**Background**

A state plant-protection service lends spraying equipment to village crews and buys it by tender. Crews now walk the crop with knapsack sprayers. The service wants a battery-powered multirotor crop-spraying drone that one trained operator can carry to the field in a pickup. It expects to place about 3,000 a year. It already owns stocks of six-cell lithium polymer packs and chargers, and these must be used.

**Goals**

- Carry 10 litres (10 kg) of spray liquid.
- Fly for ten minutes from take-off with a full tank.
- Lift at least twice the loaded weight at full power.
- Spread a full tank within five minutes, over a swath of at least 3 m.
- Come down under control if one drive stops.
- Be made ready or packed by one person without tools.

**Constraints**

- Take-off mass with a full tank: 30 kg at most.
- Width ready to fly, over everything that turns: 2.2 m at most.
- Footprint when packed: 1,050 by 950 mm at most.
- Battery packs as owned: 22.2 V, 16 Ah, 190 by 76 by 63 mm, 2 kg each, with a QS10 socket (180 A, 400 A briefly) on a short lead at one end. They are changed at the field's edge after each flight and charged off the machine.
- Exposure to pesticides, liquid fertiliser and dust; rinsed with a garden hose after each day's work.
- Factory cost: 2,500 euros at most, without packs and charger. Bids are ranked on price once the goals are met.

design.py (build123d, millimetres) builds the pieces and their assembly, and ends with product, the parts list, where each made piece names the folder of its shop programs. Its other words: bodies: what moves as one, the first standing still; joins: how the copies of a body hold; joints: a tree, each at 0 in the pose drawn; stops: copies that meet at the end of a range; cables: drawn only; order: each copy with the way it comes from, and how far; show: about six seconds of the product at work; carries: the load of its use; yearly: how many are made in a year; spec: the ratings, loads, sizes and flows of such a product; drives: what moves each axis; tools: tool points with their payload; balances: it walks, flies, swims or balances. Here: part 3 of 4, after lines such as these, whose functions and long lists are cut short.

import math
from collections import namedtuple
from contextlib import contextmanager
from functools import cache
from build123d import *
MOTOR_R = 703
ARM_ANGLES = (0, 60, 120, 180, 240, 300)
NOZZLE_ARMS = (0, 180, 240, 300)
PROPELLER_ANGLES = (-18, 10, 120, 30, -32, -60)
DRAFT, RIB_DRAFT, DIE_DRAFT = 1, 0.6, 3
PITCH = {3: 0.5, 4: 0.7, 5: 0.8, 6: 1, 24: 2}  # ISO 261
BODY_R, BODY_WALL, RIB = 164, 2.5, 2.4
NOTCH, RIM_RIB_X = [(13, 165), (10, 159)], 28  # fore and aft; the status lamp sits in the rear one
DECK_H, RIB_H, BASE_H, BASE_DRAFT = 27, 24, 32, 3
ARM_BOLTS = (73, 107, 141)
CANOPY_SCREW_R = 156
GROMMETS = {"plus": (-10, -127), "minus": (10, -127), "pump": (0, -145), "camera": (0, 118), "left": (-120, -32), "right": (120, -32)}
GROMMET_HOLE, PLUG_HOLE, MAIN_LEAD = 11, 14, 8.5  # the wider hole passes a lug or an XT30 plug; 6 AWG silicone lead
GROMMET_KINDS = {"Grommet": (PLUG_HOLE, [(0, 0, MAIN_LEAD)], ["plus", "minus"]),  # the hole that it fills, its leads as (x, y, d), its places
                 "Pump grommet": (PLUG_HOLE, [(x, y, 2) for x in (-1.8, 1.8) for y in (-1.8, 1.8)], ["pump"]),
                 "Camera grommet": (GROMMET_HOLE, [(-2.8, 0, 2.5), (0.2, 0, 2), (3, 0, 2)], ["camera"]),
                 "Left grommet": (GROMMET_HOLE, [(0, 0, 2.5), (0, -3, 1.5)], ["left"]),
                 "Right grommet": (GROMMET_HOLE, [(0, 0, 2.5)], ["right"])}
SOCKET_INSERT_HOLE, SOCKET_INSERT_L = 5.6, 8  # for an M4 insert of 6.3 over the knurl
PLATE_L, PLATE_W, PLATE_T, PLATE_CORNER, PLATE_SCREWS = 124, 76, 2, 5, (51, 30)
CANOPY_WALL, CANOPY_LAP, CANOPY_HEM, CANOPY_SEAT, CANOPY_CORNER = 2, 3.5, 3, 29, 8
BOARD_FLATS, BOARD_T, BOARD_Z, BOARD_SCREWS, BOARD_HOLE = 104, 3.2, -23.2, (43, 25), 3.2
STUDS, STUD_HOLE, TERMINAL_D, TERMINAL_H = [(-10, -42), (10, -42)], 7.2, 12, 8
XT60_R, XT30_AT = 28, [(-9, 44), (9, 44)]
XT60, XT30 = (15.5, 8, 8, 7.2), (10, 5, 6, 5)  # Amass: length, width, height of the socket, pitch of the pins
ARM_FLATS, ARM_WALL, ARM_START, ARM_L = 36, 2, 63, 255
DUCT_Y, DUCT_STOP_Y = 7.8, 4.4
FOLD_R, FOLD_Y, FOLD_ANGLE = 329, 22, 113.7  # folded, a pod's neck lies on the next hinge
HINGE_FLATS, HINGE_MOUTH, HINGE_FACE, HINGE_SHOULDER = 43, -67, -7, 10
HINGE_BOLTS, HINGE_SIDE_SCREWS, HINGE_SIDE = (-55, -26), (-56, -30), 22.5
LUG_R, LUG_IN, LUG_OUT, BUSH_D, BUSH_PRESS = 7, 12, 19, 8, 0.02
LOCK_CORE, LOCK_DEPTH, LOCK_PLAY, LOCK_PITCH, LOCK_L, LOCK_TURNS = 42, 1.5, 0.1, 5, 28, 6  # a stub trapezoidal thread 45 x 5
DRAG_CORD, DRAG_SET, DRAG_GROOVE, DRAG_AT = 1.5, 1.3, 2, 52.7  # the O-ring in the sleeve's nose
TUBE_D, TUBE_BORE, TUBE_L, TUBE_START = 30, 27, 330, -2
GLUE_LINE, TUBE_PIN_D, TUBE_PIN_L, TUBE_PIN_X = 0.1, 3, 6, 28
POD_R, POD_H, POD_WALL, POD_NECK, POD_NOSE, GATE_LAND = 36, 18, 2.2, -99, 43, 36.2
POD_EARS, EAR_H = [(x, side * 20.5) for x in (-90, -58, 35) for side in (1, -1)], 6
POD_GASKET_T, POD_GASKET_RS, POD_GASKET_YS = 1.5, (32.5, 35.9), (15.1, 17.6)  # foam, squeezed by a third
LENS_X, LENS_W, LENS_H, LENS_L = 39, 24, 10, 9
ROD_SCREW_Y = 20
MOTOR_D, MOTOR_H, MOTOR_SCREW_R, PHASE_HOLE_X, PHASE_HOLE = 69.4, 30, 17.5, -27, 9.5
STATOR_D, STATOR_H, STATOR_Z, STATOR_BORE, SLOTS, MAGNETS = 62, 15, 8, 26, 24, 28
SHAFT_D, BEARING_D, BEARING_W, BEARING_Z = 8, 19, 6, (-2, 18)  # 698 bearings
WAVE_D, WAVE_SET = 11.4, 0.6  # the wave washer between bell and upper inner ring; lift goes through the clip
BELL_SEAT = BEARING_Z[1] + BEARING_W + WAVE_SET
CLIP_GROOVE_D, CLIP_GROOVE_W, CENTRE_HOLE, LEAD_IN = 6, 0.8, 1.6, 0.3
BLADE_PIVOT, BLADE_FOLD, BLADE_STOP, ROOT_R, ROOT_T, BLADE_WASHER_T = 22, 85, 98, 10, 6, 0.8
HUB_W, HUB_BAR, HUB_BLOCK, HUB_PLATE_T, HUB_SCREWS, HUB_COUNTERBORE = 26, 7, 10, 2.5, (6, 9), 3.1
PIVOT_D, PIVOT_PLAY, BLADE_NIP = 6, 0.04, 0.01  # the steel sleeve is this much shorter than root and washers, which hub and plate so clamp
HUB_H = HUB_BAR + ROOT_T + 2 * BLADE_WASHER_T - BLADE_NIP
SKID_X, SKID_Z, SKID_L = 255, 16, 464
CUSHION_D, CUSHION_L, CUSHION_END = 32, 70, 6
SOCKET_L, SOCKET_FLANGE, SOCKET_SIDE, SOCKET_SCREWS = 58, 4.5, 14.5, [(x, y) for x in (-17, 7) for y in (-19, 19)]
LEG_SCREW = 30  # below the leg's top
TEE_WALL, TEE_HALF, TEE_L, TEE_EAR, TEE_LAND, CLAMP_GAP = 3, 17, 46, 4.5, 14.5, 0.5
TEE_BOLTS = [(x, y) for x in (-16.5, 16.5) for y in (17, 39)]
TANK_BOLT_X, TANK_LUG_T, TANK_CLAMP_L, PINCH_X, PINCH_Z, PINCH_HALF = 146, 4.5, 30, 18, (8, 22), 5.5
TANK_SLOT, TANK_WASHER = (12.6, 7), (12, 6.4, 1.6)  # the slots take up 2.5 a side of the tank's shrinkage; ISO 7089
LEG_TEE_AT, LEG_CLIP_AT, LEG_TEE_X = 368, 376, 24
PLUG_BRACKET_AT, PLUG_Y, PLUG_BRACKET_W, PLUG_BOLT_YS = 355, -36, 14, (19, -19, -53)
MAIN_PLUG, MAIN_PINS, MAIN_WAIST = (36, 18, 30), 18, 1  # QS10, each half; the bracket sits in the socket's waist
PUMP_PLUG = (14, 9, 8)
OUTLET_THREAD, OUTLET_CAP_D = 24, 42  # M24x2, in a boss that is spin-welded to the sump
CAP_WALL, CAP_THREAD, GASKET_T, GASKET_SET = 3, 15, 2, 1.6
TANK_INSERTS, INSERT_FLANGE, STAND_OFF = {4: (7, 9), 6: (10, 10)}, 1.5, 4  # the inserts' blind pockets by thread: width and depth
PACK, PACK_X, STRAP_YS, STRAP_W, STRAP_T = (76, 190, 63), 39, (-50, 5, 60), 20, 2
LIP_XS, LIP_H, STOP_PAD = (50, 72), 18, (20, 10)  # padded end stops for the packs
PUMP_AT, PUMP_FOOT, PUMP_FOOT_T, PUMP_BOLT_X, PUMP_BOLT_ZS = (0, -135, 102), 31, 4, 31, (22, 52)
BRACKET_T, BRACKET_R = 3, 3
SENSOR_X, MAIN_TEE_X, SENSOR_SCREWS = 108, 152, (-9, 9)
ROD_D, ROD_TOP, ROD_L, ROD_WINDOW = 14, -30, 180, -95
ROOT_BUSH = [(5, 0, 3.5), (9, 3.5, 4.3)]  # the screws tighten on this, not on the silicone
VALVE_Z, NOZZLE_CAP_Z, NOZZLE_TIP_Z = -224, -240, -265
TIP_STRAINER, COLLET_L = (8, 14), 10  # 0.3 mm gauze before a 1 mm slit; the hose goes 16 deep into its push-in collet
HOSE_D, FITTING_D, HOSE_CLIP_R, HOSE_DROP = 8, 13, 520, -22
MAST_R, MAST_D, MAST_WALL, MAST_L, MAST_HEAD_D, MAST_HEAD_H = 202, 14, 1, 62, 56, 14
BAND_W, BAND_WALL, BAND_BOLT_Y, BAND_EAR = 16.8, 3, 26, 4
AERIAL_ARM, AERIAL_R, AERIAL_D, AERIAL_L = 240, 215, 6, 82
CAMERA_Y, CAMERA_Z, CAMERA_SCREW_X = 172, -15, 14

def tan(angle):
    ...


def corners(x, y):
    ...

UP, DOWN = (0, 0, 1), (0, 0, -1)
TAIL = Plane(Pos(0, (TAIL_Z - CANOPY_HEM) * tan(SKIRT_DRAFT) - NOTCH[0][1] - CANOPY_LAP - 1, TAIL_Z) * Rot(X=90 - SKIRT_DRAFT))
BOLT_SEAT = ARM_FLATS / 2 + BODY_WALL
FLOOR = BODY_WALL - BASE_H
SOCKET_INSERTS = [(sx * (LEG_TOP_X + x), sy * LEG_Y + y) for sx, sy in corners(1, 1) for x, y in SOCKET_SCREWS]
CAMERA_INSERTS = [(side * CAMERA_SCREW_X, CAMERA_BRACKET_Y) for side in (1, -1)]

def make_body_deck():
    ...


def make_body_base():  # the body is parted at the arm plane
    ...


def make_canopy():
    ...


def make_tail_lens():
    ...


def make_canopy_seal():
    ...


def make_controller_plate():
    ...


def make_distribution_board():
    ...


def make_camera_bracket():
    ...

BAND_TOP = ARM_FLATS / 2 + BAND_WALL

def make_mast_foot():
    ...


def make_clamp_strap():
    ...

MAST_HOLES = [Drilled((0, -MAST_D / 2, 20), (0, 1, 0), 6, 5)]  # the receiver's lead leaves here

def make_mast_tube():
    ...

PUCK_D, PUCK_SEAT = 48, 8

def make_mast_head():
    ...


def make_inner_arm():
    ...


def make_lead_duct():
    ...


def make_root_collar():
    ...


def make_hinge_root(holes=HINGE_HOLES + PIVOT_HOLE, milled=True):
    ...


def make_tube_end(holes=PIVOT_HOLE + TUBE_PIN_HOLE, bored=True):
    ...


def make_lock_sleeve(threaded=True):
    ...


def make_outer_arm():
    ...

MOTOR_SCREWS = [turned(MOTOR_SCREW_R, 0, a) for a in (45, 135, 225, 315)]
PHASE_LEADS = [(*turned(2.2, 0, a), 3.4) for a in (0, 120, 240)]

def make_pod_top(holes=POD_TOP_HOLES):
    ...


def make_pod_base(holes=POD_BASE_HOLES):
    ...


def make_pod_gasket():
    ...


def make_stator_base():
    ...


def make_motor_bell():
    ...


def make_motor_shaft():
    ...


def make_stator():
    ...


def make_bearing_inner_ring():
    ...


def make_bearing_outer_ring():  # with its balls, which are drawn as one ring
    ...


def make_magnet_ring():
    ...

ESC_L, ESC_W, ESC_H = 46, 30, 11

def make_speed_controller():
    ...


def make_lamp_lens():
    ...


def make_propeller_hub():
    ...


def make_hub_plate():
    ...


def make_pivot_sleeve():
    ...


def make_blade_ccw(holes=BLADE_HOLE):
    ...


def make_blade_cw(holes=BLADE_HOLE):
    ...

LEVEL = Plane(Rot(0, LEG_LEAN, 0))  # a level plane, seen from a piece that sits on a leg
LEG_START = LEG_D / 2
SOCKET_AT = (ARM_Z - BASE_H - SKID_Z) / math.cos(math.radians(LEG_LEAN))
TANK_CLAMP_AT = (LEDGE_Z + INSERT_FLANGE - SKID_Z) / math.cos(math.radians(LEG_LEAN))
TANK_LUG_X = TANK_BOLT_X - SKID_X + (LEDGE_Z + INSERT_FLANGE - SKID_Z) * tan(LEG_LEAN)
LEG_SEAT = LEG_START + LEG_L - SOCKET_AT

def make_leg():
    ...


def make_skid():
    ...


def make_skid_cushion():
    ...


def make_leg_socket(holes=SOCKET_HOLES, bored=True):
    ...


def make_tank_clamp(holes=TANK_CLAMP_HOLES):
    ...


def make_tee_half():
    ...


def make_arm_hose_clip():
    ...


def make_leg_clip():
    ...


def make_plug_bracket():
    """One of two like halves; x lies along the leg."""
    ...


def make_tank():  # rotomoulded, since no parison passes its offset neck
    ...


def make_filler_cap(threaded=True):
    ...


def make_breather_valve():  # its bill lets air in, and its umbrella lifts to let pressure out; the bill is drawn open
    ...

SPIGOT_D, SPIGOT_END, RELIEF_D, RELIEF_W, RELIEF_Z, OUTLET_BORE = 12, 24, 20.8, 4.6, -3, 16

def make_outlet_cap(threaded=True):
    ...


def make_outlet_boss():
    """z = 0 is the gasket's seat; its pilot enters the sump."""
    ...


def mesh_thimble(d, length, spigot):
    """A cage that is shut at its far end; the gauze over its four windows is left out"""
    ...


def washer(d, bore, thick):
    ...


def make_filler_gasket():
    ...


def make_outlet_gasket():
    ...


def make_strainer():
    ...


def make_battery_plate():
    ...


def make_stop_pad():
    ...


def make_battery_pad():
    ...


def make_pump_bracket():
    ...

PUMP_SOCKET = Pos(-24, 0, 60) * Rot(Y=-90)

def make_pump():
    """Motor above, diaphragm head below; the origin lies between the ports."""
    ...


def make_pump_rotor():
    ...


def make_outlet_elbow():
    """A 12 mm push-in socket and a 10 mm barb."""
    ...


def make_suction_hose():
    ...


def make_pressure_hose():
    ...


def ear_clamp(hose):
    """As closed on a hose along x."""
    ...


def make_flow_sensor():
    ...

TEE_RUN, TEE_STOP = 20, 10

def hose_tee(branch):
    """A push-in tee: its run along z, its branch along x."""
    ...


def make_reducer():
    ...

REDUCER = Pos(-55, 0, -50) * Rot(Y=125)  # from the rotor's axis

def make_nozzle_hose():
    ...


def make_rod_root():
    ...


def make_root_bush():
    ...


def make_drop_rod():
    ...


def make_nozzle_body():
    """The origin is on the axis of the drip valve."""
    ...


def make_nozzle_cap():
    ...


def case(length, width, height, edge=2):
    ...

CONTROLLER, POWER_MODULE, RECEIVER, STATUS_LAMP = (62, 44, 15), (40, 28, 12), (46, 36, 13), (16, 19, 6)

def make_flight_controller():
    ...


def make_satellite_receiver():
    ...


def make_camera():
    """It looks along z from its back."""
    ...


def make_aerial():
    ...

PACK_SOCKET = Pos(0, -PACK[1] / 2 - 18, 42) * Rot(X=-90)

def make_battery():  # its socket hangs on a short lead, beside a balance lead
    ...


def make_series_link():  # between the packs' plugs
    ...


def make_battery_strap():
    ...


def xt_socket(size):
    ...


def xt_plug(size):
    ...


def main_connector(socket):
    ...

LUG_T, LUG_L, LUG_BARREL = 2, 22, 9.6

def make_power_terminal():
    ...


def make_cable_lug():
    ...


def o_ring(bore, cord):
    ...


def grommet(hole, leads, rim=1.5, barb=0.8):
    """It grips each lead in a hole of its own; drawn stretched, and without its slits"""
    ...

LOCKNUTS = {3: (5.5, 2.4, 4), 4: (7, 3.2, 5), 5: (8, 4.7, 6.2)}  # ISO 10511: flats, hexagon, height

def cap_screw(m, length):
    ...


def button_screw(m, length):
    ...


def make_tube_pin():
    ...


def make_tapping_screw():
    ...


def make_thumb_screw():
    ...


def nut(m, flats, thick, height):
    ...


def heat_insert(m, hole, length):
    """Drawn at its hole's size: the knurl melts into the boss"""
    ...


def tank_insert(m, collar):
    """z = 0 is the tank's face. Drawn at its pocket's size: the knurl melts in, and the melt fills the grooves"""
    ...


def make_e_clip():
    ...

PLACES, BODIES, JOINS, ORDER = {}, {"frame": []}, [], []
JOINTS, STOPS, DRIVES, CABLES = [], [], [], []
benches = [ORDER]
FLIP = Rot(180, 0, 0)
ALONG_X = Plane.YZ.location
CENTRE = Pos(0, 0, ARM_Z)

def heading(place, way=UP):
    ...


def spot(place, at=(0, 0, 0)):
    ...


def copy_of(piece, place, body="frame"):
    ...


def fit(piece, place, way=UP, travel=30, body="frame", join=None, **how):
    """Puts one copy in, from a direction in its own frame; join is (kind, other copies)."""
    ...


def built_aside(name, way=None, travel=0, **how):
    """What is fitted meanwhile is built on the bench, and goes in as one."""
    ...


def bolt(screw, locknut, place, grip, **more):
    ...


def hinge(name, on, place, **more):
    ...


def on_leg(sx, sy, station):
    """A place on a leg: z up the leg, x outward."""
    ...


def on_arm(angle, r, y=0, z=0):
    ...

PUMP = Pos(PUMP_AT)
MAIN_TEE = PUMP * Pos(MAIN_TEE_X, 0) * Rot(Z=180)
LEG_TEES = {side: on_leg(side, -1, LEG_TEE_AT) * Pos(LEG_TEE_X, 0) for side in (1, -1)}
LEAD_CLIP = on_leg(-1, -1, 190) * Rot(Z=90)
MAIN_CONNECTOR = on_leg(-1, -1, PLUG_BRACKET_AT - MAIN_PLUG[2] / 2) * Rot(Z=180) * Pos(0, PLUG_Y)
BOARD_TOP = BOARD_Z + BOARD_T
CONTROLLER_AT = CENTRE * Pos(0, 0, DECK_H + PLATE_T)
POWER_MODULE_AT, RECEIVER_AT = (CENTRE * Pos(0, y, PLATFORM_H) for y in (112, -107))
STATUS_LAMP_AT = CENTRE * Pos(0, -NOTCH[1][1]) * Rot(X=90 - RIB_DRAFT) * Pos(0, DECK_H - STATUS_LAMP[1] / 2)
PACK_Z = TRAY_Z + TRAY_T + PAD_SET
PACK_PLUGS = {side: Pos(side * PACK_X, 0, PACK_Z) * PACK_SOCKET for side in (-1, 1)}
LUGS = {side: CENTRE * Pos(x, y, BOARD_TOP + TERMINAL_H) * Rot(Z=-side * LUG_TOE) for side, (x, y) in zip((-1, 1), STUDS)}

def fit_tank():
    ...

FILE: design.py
def fit_legs():
    """A jig holds the four clamps true while their screws are tightened. The legs stay loose in them until the base is on."""
    for sx, sy in corners(1, 1):
        seat, top = on_leg(sx, sy, TANK_CLAMP_AT), on_leg(sx, sy, SOCKET_AT)
        lug = seat * LEVEL.location * Pos(TANK_LUG_X, 0, TANK_LUG_T)
        clamp = fit("Tank clamp", seat, tuple(LEVEL.z_dir), 70)
        fit("Washer M6", lug)
        fit("Cap screw M6x16", lug * Pos(0, 0, TANK_WASHER[2]))
        with built_aside(f"leg in {clamp}", heading(top), 240):
            leg = fit("Leg", on_leg(sx, sy, LEG_START), join=("clamp", clamp))
            if sy < 0:
                fit("Leg clip", on_leg(sx, sy, LEG_CLIP_AT), travel=90, join=("press", leg))
            fit("Leg socket", top, travel=60)
            land = SOCKET_SIDE + 0.6 - (12 + LEG_SCREW - LEG_SEAT) * tan(RIB_DRAFT)
            bolt("Cap screw M3x35", "Locknut M3", top * Rot(X=90) * Pos(0, LEG_SEAT - LEG_SCREW, land), 2 * land)
        if (sx, sy) == (-1, -1):
            fit("Leg clip", LEAD_CLIP, DOWN, 200, join=("press", leg))  # guides the pump's leads


def fit_undercarriage():
    for sx, sy in corners(1, 1):
        for z in PINCH_Z:
            half = PINCH_HALF + 0.2 - (z + 9) * tan(RIB_DRAFT)
            bolt("Cap screw M3x16", "Locknut M3", on_leg(sx, sy, TANK_CLAMP_AT) * Pos(PINCH_X, -half, z) * Rot(X=90) * Rot(Z=30), 2 * half)
    bracket = on_leg(-1, -1, PLUG_BRACKET_AT) * Rot(Z=180) * Rot(Y=90)
    fit("Plug bracket", bracket, join=("clamp", "Leg-3"))
    fit("Main socket", MAIN_CONNECTOR, (-1, 0, 0))
    fit("Plug bracket", bracket * Rot(Y=180), join=("clamp", "Leg-3"))
    for y in PLUG_BOLT_YS:
        bolt("Cap screw M3x14", "Locknut M3", bracket * Pos(0, y, -BAND_EAR) * FLIP, 2 * BAND_EAR)
    for side, clip in ((-1, "Leg clip-1"), (1, "Leg clip-3")):
        fit("Branch tee", LEG_TEES[side], DOWN, 15, join=("press", clip))
    for sx, legs in ((1, {1: "Leg-1", -1: "Leg-4"}), (-1, {1: "Leg-2", -1: "Leg-3"})):
        middle = Pos(sx * SKID_X, 0, SKID_Z)
        skid = fit("Skid", on_leg(sx, 0, 0) * Rot(X=90), (0, -1, 0))
        for sy, leg in legs.items():
            tee = on_leg(sx, sy, 0) * ALONG_X
            for turn in (0, 180):
                fit("Tee half", tee * Rot(Y=turn), join=("clamp", leg))
            bolt("Cap screw M3x35", "Locknut M3", tee * Pos(0, 0, TEE_LAND), 2 * TEE_LAND)
            for x, y in TEE_BOLTS:
                bolt("Cap screw M3x14", "Locknut M3", tee * Pos(x, y, TEE_EAR) * Rot(Z=30), 2 * TEE_EAR)
            fit("Skid cushion", middle * Rot(X=-90 * sy) * Pos(0, 0, SKID_L / 2 + CUSHION_END - CUSHION_L), travel=70, join=("press", skid))


def fit_base():
    with built_aside("base", UP, 40):
        base = fit("Body base", CENTRE)
        for insert, spots in (("Insert M4", SOCKET_INSERTS), ("Insert M3", CAMERA_INSERTS)):
            for x, y in spots:
                fit(insert, CENTRE * Pos(x, y, -BASE_H) * FLIP, join=("press", base))  # all brass inserts are knurled and set hot
        for kind, (_, _, names) in GROMMET_KINDS.items():
            for name in names:
                fit(kind, CENTRE * Pos(*GROMMETS[name], -BASE_H), DOWN, 10, join=("snap", base))
    for x, y in SOCKET_INSERTS:
        fit("Cap screw M4x12", CENTRE * Pos(x, y, -BASE_H - SOCKET_FLANGE) * FLIP, travel=14)
    with built_aside("power board", UP, 40):
        board = fit("Distribution board", CENTRE * Pos(0, 0, BOARD_Z))
        for a in ARM_ANGLES:
            fit("XT60 socket", on_arm(a, XT60_R, 0, BOARD_TOP), join=("solder", board))
        for x, y in XT30_AT:
            fit("XT30 socket", CENTRE * Pos(x, y, BOARD_TOP), join=("solder", board))
        for x, y in STUDS:
            fit("Power terminal", CENTRE * Pos(x, y, BOARD_TOP), join=("solder", board))
    for x, y in corners(*BOARD_SCREWS):
        fit("Tapping screw", CENTRE * Pos(x, y, BOARD_TOP))
    for at in LUGS.values():
        fit("Cable lug", at)
        fit("Button screw M6x8", at * Pos(0, 0, LUG_T))
    with built_aside("camera", DOWN, 40):
        fit("Camera bracket", CENTRE * Pos(0, CAMERA_Y, -BASE_H - BRACKET_T))
        fit("Camera", CENTRE * Pos(0, CAMERA_Y, CAMERA_Z) * Rot(X=-90))
        for x, y in CAMERA_INSERTS:
            fit("Button screw M3x8", CENTRE * Pos(x, CAMERA_Y - BRACKET_T, CAMERA_Z) * Rot(X=90))
    for x, y in CAMERA_INSERTS:
        fit("Button screw M3x8", CENTRE * Pos(x, y, -BASE_H - BRACKET_T) * FLIP)

def fit_inner_arm(n, angle):
    pivot = on_arm(angle, FOLD_R)
    with built_aside(f"inner arm {n}", UP, 50):
        arm = fit("Inner arm", on_arm(angle, ARM_START))
        fit("Lead duct", on_arm(angle, ARM_START), (1, 0, 0), ARM_L + 5)
        fit("Root collar", on_arm(angle, BODY_R) * ALONG_X, travel=160, join=("press", arm))
        root = fit("Hinge root", pivot, (1, 0, 0), 65)
        for face in (Pos(), FLIP):
            fit("Lug bush", pivot * Pos(0, FOLD_Y) * face * Pos(0, 0, LUG_IN), travel=10, join=("press", root))
        for x in HINGE_BOLTS:
            bolt("Cap screw M4x50", "Locknut M4", pivot * Pos(x, 0, HINGE_FLATS / 2), HINGE_FLATS)
        for x in HINGE_SIDE_SCREWS:
            for side in (1, -1):
                fit("Button screw M3x8", pivot * Pos(x, side * HINGE_SIDE) * Rot(X=-90 * side), travel=10)


def fit_deck():
    with built_aside("deck", UP, 50):
        deck = fit("Body deck", CENTRE)  # on a bead of non-setting sealant
        for a in ARM_ANGLES:
            fit("Insert M3", on_arm(a, CANOPY_SCREW_R, 0, CANOPY_SEAT), join=("press", deck))
    for a in ARM_ANGLES:
        for r in ARM_BOLTS:
            bolt("Cap screw M4x50", "Locknut M4", on_arm(a, r, 0, BOLT_SEAT) * Rot(Z=30), 2 * BOLT_SEAT)


def fit_motor(n, angle):
    arm, rotor = f"fold {n}", f"rotor {n}"
    seat = on_arm(angle, MOTOR_R, 0, POD_H)
    spinning = seat * Rot(Z=PROPELLER_ANGLES[n - 1] - angle)
    with built_aside(f"motor {n}", UP, 20):
        base = fit("Stator base", seat, body=arm)
        fit("Motor grommet", seat * Pos(PHASE_HOLE_X, 0), DOWN, 10, arm, ("snap", base))
        for z, way in zip(BEARING_Z, (DOWN, UP)):
            outer, inner = copy_of("Bearing outer ring", seat * Pos(0, 0, z), arm), copy_of("Bearing inner ring", seat * Pos(0, 0, z), rotor)
            benches[-1].append({"put": [outer, inner], "from": list(way), "travel": 10})
            JOINS.append([outer, base, "press"])
        stator = fit("Stator", seat * Pos(0, 0, STATOR_Z), body=arm, join=("glue", base))
        fit("Wave washer", seat * Pos(0, 0, BELL_SEAT - WAVE_SET), body=rotor)
        # Bell, shaft and magnets are balanced as one to G6.3, with putty inside the ring's ends
        with built_aside(f"bell {n}", UP, 35):
            bell = fit("Motor bell", spinning, body=rotor)
            fit("Motor shaft", spinning, travel=42, body=rotor, join=("press", bell))
            magnets = fit("Magnet ring", spinning * Pos(0, 0, STATOR_Z), DOWN, 40, rotor, ("glue", bell))
        fit("Shaft clip", spinning * Pos(0, 0, BEARING_Z[0] - CLIP_GROOVE_W + 0.05), (-1, 0, 0), 12, rotor, ("snap", f"Motor shaft-{n}"))
    for x, y in MOTOR_SCREWS:
        fit("Button screw M3x8", seat * Pos(x, y, -POD_WALL) * FLIP, body=arm)
    hinge(rotor, arm, seat * Pos(0, 0, 11))
    DRIVES.append({"joint": rotor, "by": [stator, magnets], "rated": 1.3, "peak": 3.4, "speed": 6198 * 6})


def fit_outer_arm(n, angle):
    arm, lock = f"fold {n}", f"lock {n}"
    pivot, pod = on_arm(angle, FOLD_R), on_arm(angle, MOTOR_R)
    sleeve_at = pivot * Pos(HINGE_SHOULDER, 0) * ALONG_X
    with built_aside(f"outer arm {n}", heading(pivot, (1, 0, 0)), 45):
        end = fit("Tube end", pivot, body=arm)
        bush = fit("Eye bush", pivot * Pos(0, FOLD_Y, -LUG_IN), body=arm, join=("press", end))
        tube = fit("Outer arm", pivot * Pos(TUBE_START, 0), (1, 0, 0), 65, arm, ("glue", end))
        fit("Tube pin", pivot * Pos(TUBE_PIN_X, TUBE_BORE / 2) * Rot(X=-90), travel=10, body=arm, join=("glue", end))
    # The locknut presses the greased ends of the three bushes together with 2 kN, and their friction holds a folded arm
    bolt("Cap screw M5x45", "Locknut M5", pivot * Pos(0, FOLD_Y, LUG_OUT), 2 * LUG_OUT)
    screwed_on = [heading(sleeve_at, (0, 0, way)) for way in (LOCK_TURNS * LOCK_PITCH, TUBE_L)]
    # The O-ring drags on the tube with about 0.5 N m and 35 N: a slack sleeve cannot walk back, and an unscrewed one stays where it is left.
    with built_aside(f"sleeve {n}", path=screwed_on, lead=LOCK_PITCH, at=spot(sleeve_at)):
        fit("Lock sleeve", sleeve_at, body=lock)
        fit("Sleeve O-ring", sleeve_at * Pos(0, 0, DRAG_AT), travel=6, body=lock, join=("snap", f"Lock sleeve-{n}"))
    if angle in NOZZLE_ARMS:
        fit("Arm hose clip", on_arm(angle, HOSE_CLIP_R) * Rot(Y=90), travel=145, body=arm, join=("press", tube))
    with built_aside(f"pod base {n}", DOWN, 30):
        base = fit("Pod base", pod * FLIP, body=arm)
        fit("Speed controller", pod * Pos(0, 0, POD_WALL - POD_H), body=arm, join=("glue", base))
        fit("Lamp lens", pod * Pos(LENS_X, 0) * ALONG_X, (0, 1, 0), body=arm)  # its slot is filled with silicone sealant
        for face in (Pos(), FLIP):
            fit("Pod gasket", pod * Pos(0, 0, POD_GASKET_T / 2 - CLAMP_GAP) * face * Pos(0, 0, -POD_GASKET_T / 2), heading(face), body=arm, join=("glue", base))
    with built_aside(f"pod top {n}", UP, 30):
        fit("Pod top", pod, body=arm)
        fit_motor(n, angle)
    for x, y in POD_EARS:
        fit("Cap screw M3x12", pod * Pos(x, y, EAR_H), travel=13, body=arm)
    # The sleeve rides on the folding arm, where its O-ring keeps it; its thread is the hinge root's, and shut it hoops cradle and keel together.
    hinge(lock, arm, sleeve_at, type="screw", pitch=LOCK_PITCH, range=[0, 360 * LOCK_TURNS], comes_out=True)
    hinge(arm, "frame", pivot * Pos(0, FOLD_Y), range=[0, FOLD_ANGLE], after=before_folding(n), holds_by=[f"Lug bush-{2 * n}", bush])
    STOPS.append({"joint": arm, "at": 0, "between": [end, f"Hinge root-{n}"]})
    STOPS.append({"joint": arm, "at": FOLD_ANGLE, "between": [base, f"Hinge root-{n % 6 + 1}"]})


def stowed(n):
    """The sleeve is unscrewed, and the blades lie back along their arm."""
    across = (ARM_ANGLES[n - 1] + 90 - PROPELLER_ANGLES[n - 1] + 180) % 360 - 180
    return {f"lock {n}": 360 * LOCK_TURNS, f"rotor {n}": across, f"blade {n}a": BLADE_FOLD, f"blade {n}b": -BLADE_FOLD}


def before_folding(n):
    """An arm goes home only once the next has swung out of its way."""
    return {**stowed(n), **stowed(n % 6 + 1), **stowed((n + 1) % 6 + 1), f"fold {n % 6 + 1}": 91}


def fit_spray_drop(n, angle):
    arm, pod = f"fold {n}", on_arm(angle, MOTOR_R)
    under = pod * Pos(0, 0, -POD_H) * FLIP
    root = fit("Rod root", under, body=arm)
    for side in (1, -1):
        fit("Root bush", under * Pos(0, side * ROD_SCREW_Y), body=arm)
        fit("Button screw M3x10", under * Pos(0, side * ROD_SCREW_Y, ROOT_BUSH[-1][2]), body=arm)
    rod = fit("Drop rod", pod * Pos(0, 0, ROD_TOP), DOWN, 45, arm, ("press", root))
    nozzle = fit("Nozzle body", pod * Pos(0, 0, VALVE_Z), DOWN, body=arm, join=("clamp", rod))
    fit("Tip strainer", pod * Pos(0, 0, NOZZLE_CAP_Z - 10), DOWN, body=arm)
    fit("Nozzle cap", pod * Pos(0, 0, NOZZLE_CAP_Z) * Rot(Z=-angle), DOWN, body=arm)
    hose = fit("Nozzle hose", pod, body=arm, join=("press", nozzle), in_place="threaded")
    fit("Reducer", pod * REDUCER, DOWN, 12, arm, ("press", hose))


def fit_propeller(n, angle):
    rotor = f"rotor {n}"
    top = on_arm(angle, MOTOR_R, 0, POD_H + MOTOR_H) * Rot(Z=PROPELLER_ANGLES[n - 1] - angle)
    fit("Propeller hub", top, body=rotor)
    for x, y in corners(*HUB_SCREWS):
        fit("Cap screw M3x16", top * Pos(x, y, HUB_H - HUB_COUNTERBORE), body=rotor)
    for letter, turn in (("a", 0), ("b", 180)):  # the two blades are paired by their moment, and trimmed to within 3 g mm
        seat = top * Rot(Z=turn) * Pos(BLADE_PIVOT, 0, HUB_BAR)
        pivot = seat * Pos(0, 0, (HUB_H - HUB_BAR) / 2)
        fit("Pivot sleeve", seat, body=rotor)
        shim = fit("Blade washer", seat, body=rotor)
        blade = fit("Blade CCW" if n % 2 else "Blade CW", pivot, body=f"blade {n}{letter}")
        # The upper washer is picked by thickness, so that the screw seats on the sleeve and the blade turns with 0.3 to 0.8 N m
        fit("Blade washer", seat * Pos(0, 0, HUB_H - HUB_BAR - BLADE_WASHER_T), body=rotor)
        hinge(f"blade {n}{letter}", rotor, pivot, range=[-BLADE_FOLD, BLADE_STOP] if n % 2 else [-BLADE_STOP, BLADE_FOLD], holds_by=[shim, blade])
    fit("Hub plate", top * Pos(0, 0, HUB_H), body=rotor)
    for side in (1, -1):
        fit("Button screw M4x16", top * Pos(side * BLADE_PIVOT, 0, HUB_H + HUB_PLATE_T), body=rotor)


def fit_band(angle, r, upper):
    at = on_arm(angle, r)
    halves = fit(upper, at), fit("Clamp strap", at * FLIP)
    for side in (1, -1):
        bolt("Cap screw M3x14", "Locknut M3", at * Pos(0, side * BAND_BOLT_Y, BAND_EAR), 2 * BAND_EAR)
    return halves


def fit_electrics():
    for size in ("XT60", "XT30"):
        for k, at in enumerate(PLACES[f"{size} socket"], 1):
            fit(f"{size} plug", at, travel=50, join=("press", f"{size} socket-{k}"))  # all plugs hold by their sprung contacts
    plate = fit("Controller plate", CENTRE * Pos(0, 0, DECK_H))
    for x, y in corners(*PLATE_SCREWS):
        fit("Tapping screw", CONTROLLER_AT * Pos(x, y))
    fit("Flight controller", CONTROLLER_AT, join=("glue", plate))  # controller, modules and receivers sit on double-sided foam tape
    for module, at in (("Power module", POWER_MODULE_AT), ("Status lamp", STATUS_LAMP_AT), ("Radio receiver", RECEIVER_AT)):
        fit(module, at, travel=15, join=("glue", "Body deck-1"))
    fit("Canopy seal", CENTRE * Pos(0, 0, DECK_H), join=("glue", "Body deck-1"))
    with built_aside("canopy", UP, 60):
        canopy = fit("Canopy", CENTRE)
        fit("Tail lens", CENTRE * TAIL.location, travel=5, join=("glue", canopy))
    for a in ARM_ANGLES:
        fit("Button screw M3x8", on_arm(a, CANOPY_SCREW_R, 0, CANOPY_SEAT + CANOPY_WALL))
    for angle, side in ((0, 1), (180, -1)):
        foot, _ = fit_band(angle, MAST_R, "Mast foot")
        mast = CENTRE * Pos(side * MAST_R, 0, BAND_TOP)
        tube = fit("Mast tube", mast, join=("glue", foot))
        head = fit("Mast head", mast * Pos(0, 0, MAST_L), join=("glue", tube))
        fit("Satellite receiver", mast * Pos(0, 0, MAST_L + PUCK_SEAT), join=("glue", head))
    _, strap = fit_band(AERIAL_ARM, AERIAL_R, "Clamp strap")
    fit("Aerial", on_arm(AERIAL_ARM, AERIAL_R, 0, 1 - BAND_TOP) * FLIP, join=("glue", strap))
    packs = [fit("Battery", Pos(side * PACK_X, 0, PACK_Z), path=[[0, 0, LIP_H], [0, -280, 0]]) for side in (-1, 1)]
    with built_aside("series harness", (0, -1, 0), 20):
        link = fit("Series link", Pos(0, -MAIN_PLUG[2], PACK_Z) * Pos(PACK_SOCKET.position))
        for at, pack in zip(PACK_PLUGS.values(), packs):
            plug = fit("Pack plug", at, join=("press", pack))
            JOINS.append([plug, link, "solder"])
    fit("Pump plug", PUMP * PUMP_SOCKET, travel=10, join=("press", "Pump-1"))
    fit("Main plug", MAIN_CONNECTOR, DOWN, 13, join=("press", "Main socket-1"))


ARMS = list(enumerate(ARM_ANGLES, 1))
fit_tank()
fit_legs()
fit_base()
fit_undercarriage()
for number, arm_angle in ARMS:
    fit_inner_arm(number, arm_angle)
fit_deck()
for number, arm_angle in ARMS:
    fit_outer_arm(number, arm_angle)
    if arm_angle in NOZZLE_ARMS:
        fit_spray_drop(number, arm_angle)
    fit_propeller(number, arm_angle)
fit_electrics()


# ---------------------------------------------------------------- leads and hoses
RED, BLACK, GREY, HOSE = "red rubber", "black rubber", "white plastic", "#d9d6cc plastic"
X_WAY, Y_WAY, X_BACK, Y_BACK = (1, 0, 0), (0, 1, 0), (-1, 0, 0), (0, -1, 0)
WORLD = Pos()


def via(place, *points, body="frame"):
    """Points of a cable's way in the frame of a place; a fourth value is the direction there."""
    return [[body, spot(place, p[:3]), heading(place, p[3]) if len(p) > 3 else None] for p in points]


def lead(d, finish, stops):
    for k, stop in enumerate(stops):
        if stop[2] is None:
            before, here, after = (Vector(s[1]) for s in stops[k - 1:k + 2])
            stop[2] = [round(v, 3) for v in ((here - before).normalized() + (after - here).normalized()).normalized()]
    CABLES.append({"d": d, "finish": finish, "through": stops})


def port(side, number):
    """A lead leaves one of the flight controller's sockets."""
    y, z, out = 4.5 * (number - 3.5), CONTROLLER[2] / 2 + (-2.5 if number == 0 else 1), (side, 0, 0)
    return via(CONTROLLER_AT, (side * (CONTROLLER[0] / 2 - 3), y, z, out), (side * (CONTROLLER[0] / 2 + 2), y, z, out))


def wire_arm(n, angle):
    arm, at, pod = f"fold {n}", on_arm(angle, 0), on_arm(angle, MOTOR_R)
    terminals = POD_WALL - POD_H + ESC_H

    def run(y, z):  # the waves in the duct give 30 mm of slack, of which the fold takes 27
        inner = via(at, (ARM_START + 3, y, z, X_WAY), *[(90 + 34 * k, y, z - 8 if k % 2 else z + 8, X_WAY) for k in range(7)], (FOLD_R - 10, y, z, X_WAY))
        return inner + via(at, (FOLD_R + 14, y, z, X_WAY), body=arm) + via(pod, (-70, 2 * (y - DUCT_Y), z, X_WAY), (-ESC_L / 2, 4 * (y - DUCT_Y), terminals - 3 + z, X_WAY), body=arm)

    for side, colour in ((1, RED), (-1, BLACK)):
        lead(4, colour, via(at, (XT60_R + XT60[1] / 2, side * XT60[3] / 2, BOARD_TOP + 2.5 * XT60[2], X_WAY)) + run(DUCT_Y + side * 2.1, 0))
    sx, sy = (1 if angle in (0, 60, 300) else -1), (1 if angle <= 180 else -1)
    turn = via(CENTRE, (sx * 46, sy * 29, 37, (0, sy, 0)), (sx * 36, sy * 43, 36, (-sx, 0, 0)))
    if angle % 180:
        down = via(at, (47, sx * sy * 11, 20, DOWN), (48, 11.5 if sx * sy > 0 else -6, 2), (55, 10 if sx * sy > 0 else 3, -4))
    else:
        down = via(CENTRE, (sx * 26, 43, 24, DOWN), (sx * 31, 34, 2), (sx * 44, 15, -6))
    lead(2, GREY, port(sx, 1 if sy < 0 else 7 if angle % 180 else 6) + turn + down + run(DUCT_Y, -3))
    for x, y, d in PHASE_LEADS:  # phases; their bullet plugs lie in glue-lined shrink sleeves
        lead(d, BLACK, via(pod, (2 - ESC_L / 2, 2.2 * y, terminals, UP), (PHASE_HOLE_X + x, y, POD_H, UP), (PHASE_HOLE_X + x, y, POD_H + STATOR_Z - 1, UP), body=arm))


def wire_supply():
    top, pin = MAIN_PLUG[2], MAIN_PINS / 2
    hanging = {-1: [(-38, -124, 402), (-80, -113, 399), (-112, -106, 394)], 1: [(4, -127, 405), (-35, -124, 388), (-92, -105, 380)]}
    loops = {-1: [(-167, -128, 283), (-138, -168, 290), (-78, -173, 299, X_WAY)], 1: [(-150, -128, 279, (0.1, -1, -0.1)), (-108, -183, 275), (-40, -191, 289), (15, -180, 300)]}
    for side, colour, name in ((-1, RED, "plus"), (1, BLACK, "minus")):
        x, y = GROMMETS[name]
        inside = via(LUGS[side], (0, 3 - LUG_L, LUG_BARREL / 2 + 0.1, Y_BACK)) + via(CENTRE, (side * 6.3, -74, -6.5, Y_BACK), (x * 0.9, y + 26, -2, Y_BACK), (x, y, FLOOR + 1, DOWN), (x, y, -BASE_H - 2, DOWN))
        lead(MAIN_LEAD, colour, inside + via(WORLD, *hanging[side]) + via(MAIN_CONNECTOR, (side * pin, 0, top, DOWN)))
        lead(MAIN_LEAD, colour, via(MAIN_CONNECTOR, (side * pin, 0, -top, DOWN)) + via(WORLD, *loops[side]) + via(PACK_PLUGS[side], (side * pin, 0, -top, UP)))
    plug_top = BOARD_TOP + 3 * XT30[2]
    for side, colour in ((1, RED), (-1, BLACK)):
        (x, y), pin = XT30_AT[0], side * XT30[3] / 2
        lead(2, colour, via(CENTRE, (x, y + pin, plug_top, UP), (x + pin, y + 3, 20, UP), (x + pin, 62, 32, Y_WAY)) + via(POWER_MODULE_AT, (pin, -POWER_MODULE[1] / 2, 7, Y_WAY)))
        lead(2, colour, via(CENTRE, (-x, y + pin, plug_top, UP), (5 + side, 32, 11, Y_BACK), (1.2 * side, -25, 11, Y_BACK)) + to_pump(1.2 * side, 1.2))


def out_behind(dx, dy):
    """From the well, under the rear platform and down through the pump's grommet."""
    x, y = GROMMETS["pump"]
    abreast, (hx, hy) = 1.75 * dx + 0.875 * dy, (x + 1.5 * dx, y - 1.5 * dy)
    return via(CENTRE, (abreast, -60, -1.3, Y_BACK), (abreast, -78, -1.3, Y_BACK), (dx, -100, 2 + dy, Y_BACK), (dx, y + 20, dy, Y_BACK), (hx, hy, -24, DOWN), (hx, hy, -BASE_H - 4, DOWN))


def to_pump(dx, dy):
    way = via(Pos(0, dy), (-60, -138, 368 - 2 * dx), (-160 + 2 * dx, -120, 316 - 2 * dx), (-197 + 2 * dx, -107, 262))
    way += via(LEAD_CLIP, (LEG_TEE_X - dy, dx, 10, DOWN), (LEG_TEE_X - dy, dx, -2, DOWN)) + via(Pos(0, dy), (-135, -108, 160 + 2 * dx))
    return out_behind(dx, dy) + way + via(PUMP * PUMP_SOCKET, (dx, dy, 3 * PUMP_PLUG[2], DOWN))


def wire_electronics():
    def into_well(number, x):
        return port(1, number) + via(CENTRE, (48 + number, -26, 38, Y_BACK), (x + 16, -43, 39, X_BACK), (x, -44, 24, DOWN), (x, -47, 8))

    lead(2, GREY, into_well(2, -3) + to_pump(-1.2, -1.2))
    lead(2, BLACK, into_well(3, 3) + out_behind(1.2, -1.2) + via(WORLD, (70, -128, 385), (156, -106, 304), (147, -143, 215)) + via(PUMP, (SENSOR_X, 0, 12, DOWN)))
    lead(2.5, BLACK, port(1, 5) + via(CENTRE, (58, 30, 39, Y_WAY), (44, 90, 33)) + via(POWER_MODULE_AT, (POWER_MODULE[0] / 2, 0, 7, X_BACK)))
    lead(2, GREY, port(-1, 2) + via(CENTRE, (-54, -28, 39, Y_BACK), (-46, -80, 33)) + via(RECEIVER_AT, (-RECEIVER[0] / 2, 0, 7, X_WAY)))
    lead(2, BLACK, port(-1, 3) + via(CENTRE, (-60, -28, 39, Y_BACK), (-48, -110, 33), (-14, -136, 28, X_WAY), (0, -150, DECK_H - 1, Y_BACK), (0, -NOTCH[1][1], DECK_H - 1, Y_BACK)))
    for side, name in ((1, "right"), (-1, "left")):
        x, y = GROMMETS[name]
        hole = BAND_TOP + MAST_HOLES[0].at[2]
        inside = via(CENTRE, (side * 102, y + 2, 34), (x, y, 16, DOWN), (x, y, -BASE_H - 3, DOWN), (side * 140, y, -52), (side * 182, -34, -22), (side * 191, -28, 20))
        mast = via(CENTRE * Pos(side * MAST_R, 0), (0, -6.5, hole, (0, 1, 0.4)), (0, 0.5, hole + 12, UP), (0, 0, BAND_TOP + MAST_L + PUCK_SEAT, UP))
        lead(2.5, BLACK, port(side, 0) + inside + mast)
    x, y = GROMMETS["left"]
    coax = via(CENTRE, (-60, -95, 33), (x + 14, y - 12, 33), (x, y - 3, 16, DOWN), (x, y - 3, -BASE_H - 3, DOWN), (-138, -60, -42))
    lead(1.5, BLACK, via(RECEIVER_AT, (-RECEIVER[0] / 2, -10, 7, X_BACK)) + coax + via(on_arm(AERIAL_ARM, AERIAL_R), (-AERIAL_D / 2, 0, -32, X_WAY)))
    x, y = GROMMETS["camera"]

    def from_camera(dx):
        return via(CENTRE * Pos(x + dx, 0), (0, CAMERA_Y + 12, CAMERA_Z - 15, DOWN), (0, y + 40, -52), (0, y, -BASE_H - 3, UP), (0, y, -24, UP), (0, y - 18, -6, Y_BACK), (0, 66, -6, Y_BACK), (0, 52, 10, UP))

    lead(2.5, BLACK, from_camera(-2.8) + via(CENTRE, (-2.8, 48, 34), (0, 24, 49, Y_BACK), (0, -24, 49, Y_BACK)) + via(RECEIVER_AT, (0, RECEIVER[1] / 2, 8, Y_BACK)))
    for dx, colour in ((0.2, RED), (3, BLACK)):
        lead(2, colour, from_camera(dx) + via(CENTRE, (dx, 52, 19, UP), (dx + 4, 66, 32, Y_WAY)) + via(POWER_MODULE_AT, (dx + 9, -POWER_MODULE[1] / 2, 7, Y_WAY)))


def lay_hoses():
    climbs = {1: [(156, -133, 220), (170, -95, 305)], -1: [(115, -142, 38), (10, -155, 22), (-125, -160, 70), (-182, -125, 170), (-184, -92, 285)]}
    for side, way in climbs.items():
        start = via(MAIN_TEE, (0, 0, side * TEE_STOP, (0, 0, side)), (0, 0, side * (TEE_RUN + 2), (0, 0, side)))
        lead(HOSE_D, HOSE, start + via(WORLD, *way) + via(LEG_TEES[side], (0, 0, -TEE_RUN - 2, UP), (0, 0, -TEE_STOP, UP)))
    for angle in NOZZLE_ARMS:
        arm, at, tee = f"fold {ARM_ANGLES.index(angle) + 1}", on_arm(angle, 0), LEG_TEES[1 if angle in (0, 300) else -1]
        if angle % 180:
            side = 1 if angle == 300 else -1
            start = via(tee, (0, 0, TEE_STOP, UP), (0, 0, TEE_RUN + 1, UP)) + via(WORLD, (side * 136, -110, 422, Y_BACK))
        else:
            start = via(tee, (TEE_STOP, 0, 0, X_WAY), (TEE_RUN + 4, 0, 0, X_WAY))
        along = via(at, (430, 0, -34), (HOSE_CLIP_R - 4, 0, HOSE_DROP, X_WAY), (HOSE_CLIP_R + 12, 0, HOSE_DROP, X_WAY), body=arm)
        reducer = on_arm(angle, MOTOR_R) * REDUCER
        lead(HOSE_D, HOSE, start + via(at, (290, 12, -44, X_WAY)) + along + via(reducer, (0, 0, -16, UP), (0, 0, -4, UP), body=arm))


for number, arm_angle in ARMS:
    wire_arm(number, arm_angle)
wire_supply()
wire_electronics()
lay_hoses()


def copies(name, piece):
    return [place * piece for place in PLACES[name]]


def made(folder, material, finish, **more):
    return {"folder": folder, "material": material, "finish": finish, **more}


def bought(name, finish, material, grams, **more):
    return {"bought": name, "finish": finish, "material": material, "grams": grams, **more}


def thread(male, d, pitch, start, end):
    return {"male": male, "d": d, "pitch": pitch, "from": list(start), "to": list(end)}


def insert_thread(m, collar):
    return thread(False, m, PITCH[m], (0, 0, collar), (0, 0, 1 - TANK_INSERTS[m][1]))


MOTOR_KIT = "frameless brushless motor 6215, 180 rpm/V, 44 V 1100 W"
PUMP_UNIT = "brushless motor with diaphragm pump head, 44 V 60 W, 5 L/min, 3.5 bar"
QS10 = "connector QS10, 180 A, 400 A peak"
PEAK_THRUST = 111  # newtons a rotor at 6198 rpm; hovering at 27 kg takes 44, with 1.2 N m and 14 A from the supply


def spin(turns):
    """Neighbouring rotors turn opposite ways."""
    return {f"rotor {n}": 360 * turns * (1 if n % 2 else -1) for n, _ in ARMS}


STOWED = {joint: value + spin(6).get(joint, 0) for n, _ in ARMS for joint, value in stowed(n).items()}

if __name__ == "__main__":
    assembly = Compound(children=[
        *copies("Body deck", make_body_deck()),  # Body deck
        *copies("Body base", make_body_base()),  # Body base
        *copies("Canopy", make_canopy()),  # Canopy
        *copies("Canopy seal", make_canopy_seal()),  # Canopy seal
        *copies("Tail lens", make_tail_lens()),  # Tail lens
        *copies("Controller plate", make_controller_plate()),  # Controller plate
        *copies("Distribution board", make_distribution_board()),  # Distribution board
        *copies("Camera bracket", make_camera_bracket()),  # Camera bracket
        *copies("Mast foot", make_mast_foot()),  # Mast foot
        *copies("Clamp strap", make_clamp_strap()),  # Clamp strap
        *copies("Mast tube", make_mast_tube()),  # Mast tube
        *copies("Mast head", make_mast_head()),  # Mast head
        *copies("Inner arm", make_inner_arm()),  # Inner arm
        *copies("Lead duct", make_lead_duct()),  # Lead duct
        *copies("Root collar", make_root_collar()),  # Root collar
        *copies("Hinge root", make_hinge_root()),  # Hinge root
        *copies("Tube end", make_tube_end()),  # Tube end
        *copies("Lock sleeve", make_lock_sleeve()),  # Lock sleeve
        *copies("Pod top", make_pod_top()),  # Pod top
        *copies("Pod base", make_pod_base()),  # Pod base
        *copies("Pod gasket", make_pod_gasket()),  # Pod gasket
        *copies("Lamp lens", make_lamp_lens()),  # Lamp lens
        *copies("Stator base", make_stator_base()),  # Stator base
        *copies("Motor bell", make_motor_bell()),  # Motor bell
        *copies("Motor shaft", make_motor_shaft()),  # Motor shaft
        *copies("Propeller hub", make_propeller_hub()),  # Propeller hub
        *copies("Hub plate", make_hub_plate()),  # Hub plate
        *copies("Pivot sleeve", make_pivot_sleeve()),  # Pivot sleeve
        *copies("Blade CCW", make_blade_ccw()),  # Blade CCW
        *copies("Blade CW", make_blade_cw()),  # Blade CW
        *copies("Leg", make_leg()),  # Leg
        *copies("Skid", make_skid()),  # Skid
        *copies("Skid cushion", make_skid_cushion()),  # Skid cushion
        *copies("Leg socket", make_leg_socket()),  # Leg socket
        *copies("Tank clamp", make_tank_clamp()),  # Tank clamp
        *copies("Tee half", make_tee_half()),  # Tee half
        *copies("Arm hose clip", make_arm_hose_clip()),  # Arm hose clip
        *copies("Leg clip", make_leg_clip()),  # Leg clip
        *copies("Plug bracket", make_plug_bracket()),  # Plug bracket
        *copies("Tank", make_tank()),  # Tank
        *copies("Filler cap", make_filler_cap()),  # Filler cap
        *copies("Outlet cap", make_outlet_cap()),  # Outlet cap
        *copies("Filler gasket", make_filler_gasket()),  # Filler gasket
        *copies("Outlet gasket", make_outlet_gasket()),  # Outlet gasket
        *copies("Battery plate", make_battery_plate()),  # Battery plate
        *copies("Battery pad", make_battery_pad()),  # Battery pad
        *copies("Stop pad", make_stop_pad()),  # Stop pad
        *copies("Pump bracket", make_pump_bracket()),  # Pump bracket
        *copies("Rod root", make_rod_root()),  # Rod root
        *copies("Outer arm", make_outer_arm()),  # Outer arm
        *copies("Stator", make_stator()),  # Stator
        *copies("Magnet ring", make_magnet_ring()),  # Magnet ring
        *copies("Speed controller", make_speed_controller()),  # Speed controller
        *copies("Blade washer", washer(18, PIVOT_D + 0.2, BLADE_WASHER_T)),  # Blade washer
        *copies("Lug bush", washer(BUSH_D + BUSH_PRESS, 5.05, LUG_OUT - LUG_IN)),  # Lug bush
        *copies("Eye bush", washer(BUSH_D + BUSH_PRESS, 5.06, 2 * LUG_IN)),  # Eye bush
        *copies("Sleeve O-ring", o_ring(TUBE_D + DRAG_SET - DRAG_CORD, DRAG_CORD)),  # Sleeve O-ring
        *copies("Tube pin", make_tube_pin()),  # Tube pin
        *copies("Pump", make_pump()),  # Pump
        *copies("Pump rotor", make_pump_rotor()),  # Pump rotor
        *copies("Outlet boss", make_outlet_boss()),  # Outlet boss
        *copies("Outlet elbow", make_outlet_elbow()),  # Outlet elbow
        *copies("Suction hose", make_suction_hose()),  # Suction hose
        *copies("Pressure hose", make_pressure_hose()),  # Pressure hose
        *copies("Nozzle hose", make_nozzle_hose()),  # Nozzle hose
        *copies("Hose clamp 14", ear_clamp(14)),  # Hose clamp 14
        *copies("Hose clamp 12", ear_clamp(12)),  # Hose clamp 12
        *copies("Breather valve", make_breather_valve()),  # Breather valve
        *copies("Root bush", make_root_bush()),  # Root bush
        *copies("Flow sensor", make_flow_sensor()),  # Flow sensor
        *copies("Main tee", hose_tee(12)),  # Main tee
        *copies("Branch tee", hose_tee(HOSE_D)),  # Branch tee
        *copies("Reducer", make_reducer()),  # Reducer
        *copies("Strainer", make_strainer()),  # Strainer
        *copies("Suction strainer", mesh_thimble(OUTLET_BORE, 36, 10)),  # Suction strainer
        *copies("Tip strainer", mesh_thimble(*TIP_STRAINER, 0)),  # Tip strainer
        *copies("Drop rod", make_drop_rod()),  # Drop rod
        *copies("Nozzle body", make_nozzle_body()),  # Nozzle body
        *copies("Nozzle cap", make_nozzle_cap()),  # Nozzle cap
        *copies("Flight controller", make_flight_controller()),  # Flight controller
        *copies("Power module", case(*POWER_MODULE)),  # Power module
        *copies("Status lamp", case(*STATUS_LAMP)),  # Status lamp
        *copies("Radio receiver", case(*RECEIVER)),  # Radio receiver
        *copies("Satellite receiver", make_satellite_receiver()),  # Satellite receiver
        *copies("Camera", make_camera()),  # Camera
        *copies("Aerial", make_aerial()),  # Aerial
        *copies("Battery", make_battery()),  # Battery
        *copies("Battery strap", make_battery_strap()),  # Battery strap
        *copies("XT60 socket", xt_socket(XT60)),  # XT60 socket
        *copies("XT60 plug", xt_plug(XT60)),  # XT60 plug
        *copies("XT30 socket", xt_socket(XT30)),  # XT30 socket
        *copies("XT30 plug", xt_plug(XT30)),  # XT30 plug
        *copies("Main socket", main_connector(True)),  # Main socket
        *copies("Main plug", main_connector(False)),  # Main plug
        *copies("Pump plug", xt_plug(PUMP_PLUG)),  # Pump plug
        *copies("Power terminal", make_power_terminal()),  # Power terminal
        *copies("Pack plug", main_connector(False)),  # Pack plug
        *copies("Series link", make_series_link()),  # Series link
        *copies("Cable lug", make_cable_lug()),  # Cable lug
        *copies("Grommet", grommet(*GROMMET_KINDS["Grommet"][:2])),  # Grommet
        *copies("Pump grommet", grommet(*GROMMET_KINDS["Pump grommet"][:2])),  # Pump grommet
        *copies("Camera grommet", grommet(*GROMMET_KINDS["Camera grommet"][:2])),  # Camera grommet
        *copies("Left grommet", grommet(*GROMMET_KINDS["Left grommet"][:2])),  # Left grommet
        *copies("Right grommet", grommet(*GROMMET_KINDS["Right grommet"][:2])),  # Right grommet
        *copies("Motor grommet", grommet(PHASE_HOLE, PHASE_LEADS, 0.75)),  # Motor grommet
        *copies("Thumb screw", make_thumb_screw()),  # Thumb screw
        *copies("Tank insert M4", tank_insert(4, INSERT_FLANGE)),  # Tank insert M4
        *copies("Tank insert M6", tank_insert(6, INSERT_FLANGE)),  # Tank insert M6
        *copies("Tank stand-off", tank_insert(4, STAND_OFF)),  # Tank stand-off
        *copies("Bearing inner ring", make_bearing_inner_ring()),  # Bearing inner ring
        *copies("Bearing outer ring", make_bearing_outer_ring()),  # Bearing outer ring
        *copies("Shaft clip", make_e_clip()),  # Shaft clip
        *copies("Wave washer", washer(WAVE_D, SHAFT_D + 0.2, WAVE_SET)),  # Wave washer
        *copies("Cap screw M3x12", cap_screw(3, 12)),  # Cap screw M3x12
        *copies("Cap screw M3x14", cap_screw(3, 14)),  # Cap screw M3x14
        *copies("Cap screw M3x16", cap_screw(3, 16)),  # Cap screw M3x16
        *copies("Cap screw M3x35", cap_screw(3, 35)),  # Cap screw M3x35
        *copies("Cap screw M4x12", cap_screw(4, 12)),  # Cap screw M4x12
        *copies("Cap screw M4x14", cap_screw(4, 14)),  # Cap screw M4x14
        *copies("Cap screw M4x50", cap_screw(4, 50)),  # Cap screw M4x50
        *copies("Cap screw M5x45", cap_screw(5, 45)),  # Cap screw M5x45
        *copies("Cap screw M6x16", cap_screw(6, 16)),  # Cap screw M6x16
        *copies("Button screw M3x8", button_screw(3, 8)),  # Button screw M3x8
        *copies("Button screw M3x10", button_screw(3, 10)),  # Button screw M3x10
        *copies("Button screw M4x16", button_screw(4, 16)),  # Button screw M4x16
        *copies("Button screw M6x8", button_screw(6, 8)),  # Button screw M6x8
        *copies("Tapping screw", make_tapping_screw()),  # Tapping screw

        *copies("Locknut M3", nut(3, *LOCKNUTS[3])),  # Locknut M3
        *copies("Locknut M4", nut(4, *LOCKNUTS[4])),  # Locknut M4
        *copies("Locknut M5", nut(5, *LOCKNUTS[5])),  # Locknut M5
        *copies("Washer M6", washer(*TANK_WASHER)),  # Washer M6
        *copies("Insert M3", heat_insert(3, 4, 6)),  # Insert M3
        *copies("Insert M4", heat_insert(4, SOCKET_INSERT_HOLE, SOCKET_INSERT_L)),  # Insert M4
    ])

product = {
    "name": "Agricultural spraying hexacopter, 10 litres",
    "yearly": 3000,
    "pieces": {
        "Body deck": made("body_deck", "PA6-GF30", "black plastic"),
        "Body base": made("body_base", "PA6-GF30", "black plastic"),
        "Canopy": made("canopy", "ASA", "#1c5a92 plastic"),
        "Canopy seal": made("canopy_seal", "foam", "black foam"),
        "Tail lens": made("tail_lens", "PC", "clear"),
        "Controller plate": made("controller_plate", "phenolic laminate", "#2a1d19 plastic"),
        "Distribution board": made("distribution_board", "FR4", "#1d6b3a plastic"),
        "Camera bracket": made("camera_bracket", "aluminium 5052-H32", "#1c1d20 anodised"),
        "Mast foot": made("mast_foot", "PA6-GF30", "black plastic"),
        "Clamp strap": made("clamp_strap", "PA6-GF30", "black plastic"),
        "Mast tube": made("mast_tube", "aluminium 6061-T6", "#1c1d20 anodised"),
        "Mast head": made("mast_head", "PA6-GF30", "black plastic"),
        "Inner arm": made("inner_arm", "aluminium 6063-T6", "#1c1d20 anodised"),
        "Lead duct": made("lead_duct", "PP", "black plastic"),
        "Root collar": made("root_collar", "rubber EPDM", "black rubber"),
        "Hinge root": made("hinge_root", "PA6-GF30", "black plastic"),
        "Tube end": made("tube_end", "PA6-GF30", "black plastic"),
        "Lock sleeve": made("lock_sleeve", "PA6-GF30", "#26282b plastic"),
        "Pod top": made("pod_top", "aluminium A380", "black paint"),
        "Pod base": made("pod_base", "aluminium A380", "black paint"),
        "Pod gasket": made("pod_gasket", "foam", "black foam"),
        "Lamp lens": made("lamp_lens", "PC", "#1ee07a plastic"),
        "Stator base": made("stator_base", "aluminium 6061-T6", "#1c1d20 anodised"),
        "Motor bell": made("motor_bell", "aluminium 6061-T6", "#1c1d20 anodised"),
        "Motor shaft": made("motor_shaft", "stainless steel 420", "stainless steel"),
        "Propeller hub": made("propeller_hub", "aluminium 6061-T6", "#1c1d20 anodised"),
        "Hub plate": made("hub_plate", "aluminium 6061-T6", "#1c1d20 anodised"),
        "Pivot sleeve": made("pivot_sleeve", "stainless steel 303", "stainless steel"),
        "Blade CCW": made("blade_ccw", "PA6-GF30", "#25272b plastic"),
        "Blade CW": made("blade_cw", "PA6-GF30", "#25272b plastic"),
        "Leg": made("leg", "aluminium 6061-T6", "#1c1d20 anodised"),
        "Skid": made("skid", "aluminium 6061-T6", "#1c1d20 anodised"),
        "Skid cushion": made("skid_cushion", "rubber EPDM", "#33373c rubber"),
        "Leg socket": made("leg_socket", "PA6-GF30", "black plastic"),
        "Tank clamp": made("tank_clamp", "PA6-GF30", "black plastic"),
        "Tee half": made("tee_half", "PA6-GF30", "black plastic"),
        "Arm hose clip": made("arm_hose_clip", "rubber EPDM", "black rubber"),
        "Leg clip": made("leg_clip", "rubber EPDM", "black rubber"),
        "Plug bracket": made("plug_bracket", "PA6-GF30", "black plastic"),
        "Tank": made("tank", "HDPE", "#c2944f plastic"),
        "Filler cap": made("filler_cap", "PP", "black plastic"),
        "Outlet cap": made("outlet_cap", "acetal (POM)", "black plastic", threads=[thread(True, OUTLET_THREAD, PITCH[OUTLET_THREAD], (0, 0, -CAP_THREAD), (0, 0, RELIEF_Z))]),
        "Filler gasket": made("filler_gasket", "rubber EPDM", "black rubber"),
        "Outlet gasket": made("outlet_gasket", "rubber EPDM", "black rubber"),
        "Battery plate": made("battery_plate", "aluminium 5052-H32", "#1c1d20 anodised"),
        "Battery pad": made("battery_pad", "foam", "black foam"),
        "Stop pad": made("stop_pad", "foam", "black foam"),
        "Pump bracket": made("pump_bracket", "aluminium 5052-H32", "aluminium"),
        "Rod root": made("rod_root", "silicone", "black rubber"),
        "Outer arm": bought("carbon fibre tube 30 x 27 x 330, cut and drilled by its supplier", "#2b2d31 plastic", "carbon fibre", 68),
        "Stator": bought(MOTOR_KIT, "copper", "electrical steel", 185),
        "Magnet ring": bought(MOTOR_KIT, "blackened steel", "steel", 88),
        "Speed controller": bought("field-oriented motor driver with lamp, potted with its leads, IPX7, 61 V, 25 A supply, 80 A peak", "#20352a plastic", "FR4", 50),
        "Blade washer": bought("PTFE shim washer 6.2 x 18 x 0.8, graded by 0.02 from 0.5 to 1.1", "black plastic", "PTFE", 0.4),
        "Lug bush": bought("knurled bronze bush 5 x 8 x 7", "brass", "phosphor bronze", 1.9),
        "Eye bush": bought("knurled bronze bush 5 x 8 x 24", "brass", "phosphor bronze", 6.4),
        "Sleeve O-ring": bought("O-ring 30 x 1.5 EPDM 70", "black rubber", "rubber EPDM", 0.2),
        "Tube pin": {"bought": "ISO2338 3x6", "finish": "stainless steel"},
        "Pump": bought(PUMP_UNIT, "black plastic", "PA6-GF30", 320),
        "Pump rotor": bought(PUMP_UNIT, "steel", "steel", 70),
        "Outlet boss": bought("spin-weld tank boss M24x2, 38 x 18", "#c2944f plastic", "HDPE", 13, threads=[thread(False, OUTLET_THREAD, PITCH[OUTLET_THREAD], (0, 0, 0), (0, 0, -CAP_THREAD - 1.5))]),
        "Outlet elbow": bought("push-in elbow 12 mm to 10 mm barb", "black plastic", "acetal (POM)", 9),
        "Suction hose": bought("EPDM hose 14 x 10", "black rubber", "rubber EPDM", 44, tube=14),
        "Pressure hose": bought("EPDM hose 12 x 8, 10 bar", "black rubber", "rubber EPDM", 5, tube=12),
        "Nozzle hose": bought("polyurethane hose 6 x 4, 10 bar", "#d9d6cc plastic", "TPU", 4, tube=6),
        "Hose clamp 14": bought("stepless ear clamp 15.7 x 7", "stainless steel", "stainless steel 304", 2),
        "Hose clamp 12": bought("stepless ear clamp 13.3 x 7", "stainless steel", "stainless steel 304", 2),
        "Breather valve": bought("two-way duckbill and umbrella breather valve for a 5 mm hole, relieving at 1 kPa", "black rubber", "rubber FKM", 0.4),
        "Root bush": bought("flanged spacer bush 3.2 x 5 x 3.5, flange 9", "stainless steel", "stainless steel 304", 0.7),
        "Flow sensor": bought("turbine flow sensor with foot, 0.3 to 6 L/min, 5 V", "#55585c plastic", "acetal (POM)", 30, threads=[thread(False, 3, PITCH[3], (x, PUMP_FOOT, 0), (x, PUMP_FOOT - 9, 0)) for x in SENSOR_SCREWS]),
        "Main tee": bought("push-in tee 8-12-8", "black plastic", "acetal (POM)", 12),
        "Branch tee": bought("push-in tee 8 mm", "black plastic", "acetal (POM)", 9),
        "Reducer": bought("push-in hose reducer 8 to 6 mm", "black plastic", "acetal (POM)", 4),
        "Strainer": bought("basket strainer 84 mm", "white plastic", "PP", 12),
        "Suction strainer": bought("push-in suction strainer 16 x 36, 50 mesh", "#2456a8 plastic", "PP", 3),
        "Tip strainer": bought("nozzle tip strainer, 50 mesh", "#2456a8 plastic", "PP", 0.4),
        "Drop rod": bought("carbon nozzle extension rod 14 x 12 x 180", "#222427 plastic", "carbon fibre", 11),
        "Nozzle body": bought("clamp-on nozzle body with diaphragm drip valve and 6 mm push-in collet, 10 bar", "black plastic", "acetal (POM)", 30, threads=[thread(True, 16, 2, (0, 0, NOZZLE_CAP_Z - VALVE_Z), (0, 0, NOZZLE_CAP_Z - VALVE_Z - 10))]),
        "Nozzle cap": bought("nozzle cap with flat-fan tip 110-02, 0.8 L/min at 3 bar", "#17b58b plastic", "acetal (POM)", 9, threads=[thread(False, 16, 2, (0, 0, 0), (0, 0, -10))]),
        "Flight controller": bought("flight controller with gyroscopes, accelerometers and barometer, 5 V 2 W", "#202124 paint", "aluminium", 60),
        "Power module": bought("power module 60 V to 5 V 3 A", "#202124 paint", "aluminium", 30),
        "Status lamp": bought("potted status LED module 5 V 0.5 W", "white plastic", "PC", 4),
        "Radio receiver": bought("2.4 GHz radio and video link 5 V 1.5 W", "black plastic", "ABS", 25),
        "Satellite receiver": bought("GNSS receiver with compass 5 V 0.3 W", "white plastic", "ABS", 28),
        "Camera": bought("camera with two lamps 5 V 4 W", "black plastic", "ABS", 65, threads=[thread(False, 3, PITCH[3], (x, 0, 0), (x, 0, 8)) for x, y in CAMERA_INSERTS]),
        "Aerial": bought("2.4 GHz rod aerial", "black plastic", "ABS", 6),
        "Battery": bought("lithium polymer battery 6S 22.2 V 16000 mAh 25C with QS10 socket and balance lead", "#a9a9ad plastic", "lithium polymer", 1990),
        "Battery strap": bought("hook-and-loop strap 20 mm with buckle", "black fabric", "fabric", 12, flexible=True),
        "XT60 socket": bought("Amass XT60-F connector, 30 A, 60 A peak", "yellow plastic", "PA6", 4),
        "XT60 plug": bought("Amass XT60-M connector, side entry, 30 A, 60 A peak", "yellow plastic", "PA6", 4),
        "XT30 socket": bought("Amass XT30UPB-F connector", "yellow plastic", "PA6", 1),
        "XT30 plug": bought("Amass XT30U-M connector", "yellow plastic", "PA6", 1),
        "Main socket": bought(f"anti-spark socket {QS10}", "#a3202a plastic", "PA6", 38),
        "Main plug": bought(f"anti-spark plug {QS10}", "black plastic", "PA6", 38),
        "Pump plug": bought("sealed four-pole plug, IP67, 10 A", "black plastic", "PA6", 4),
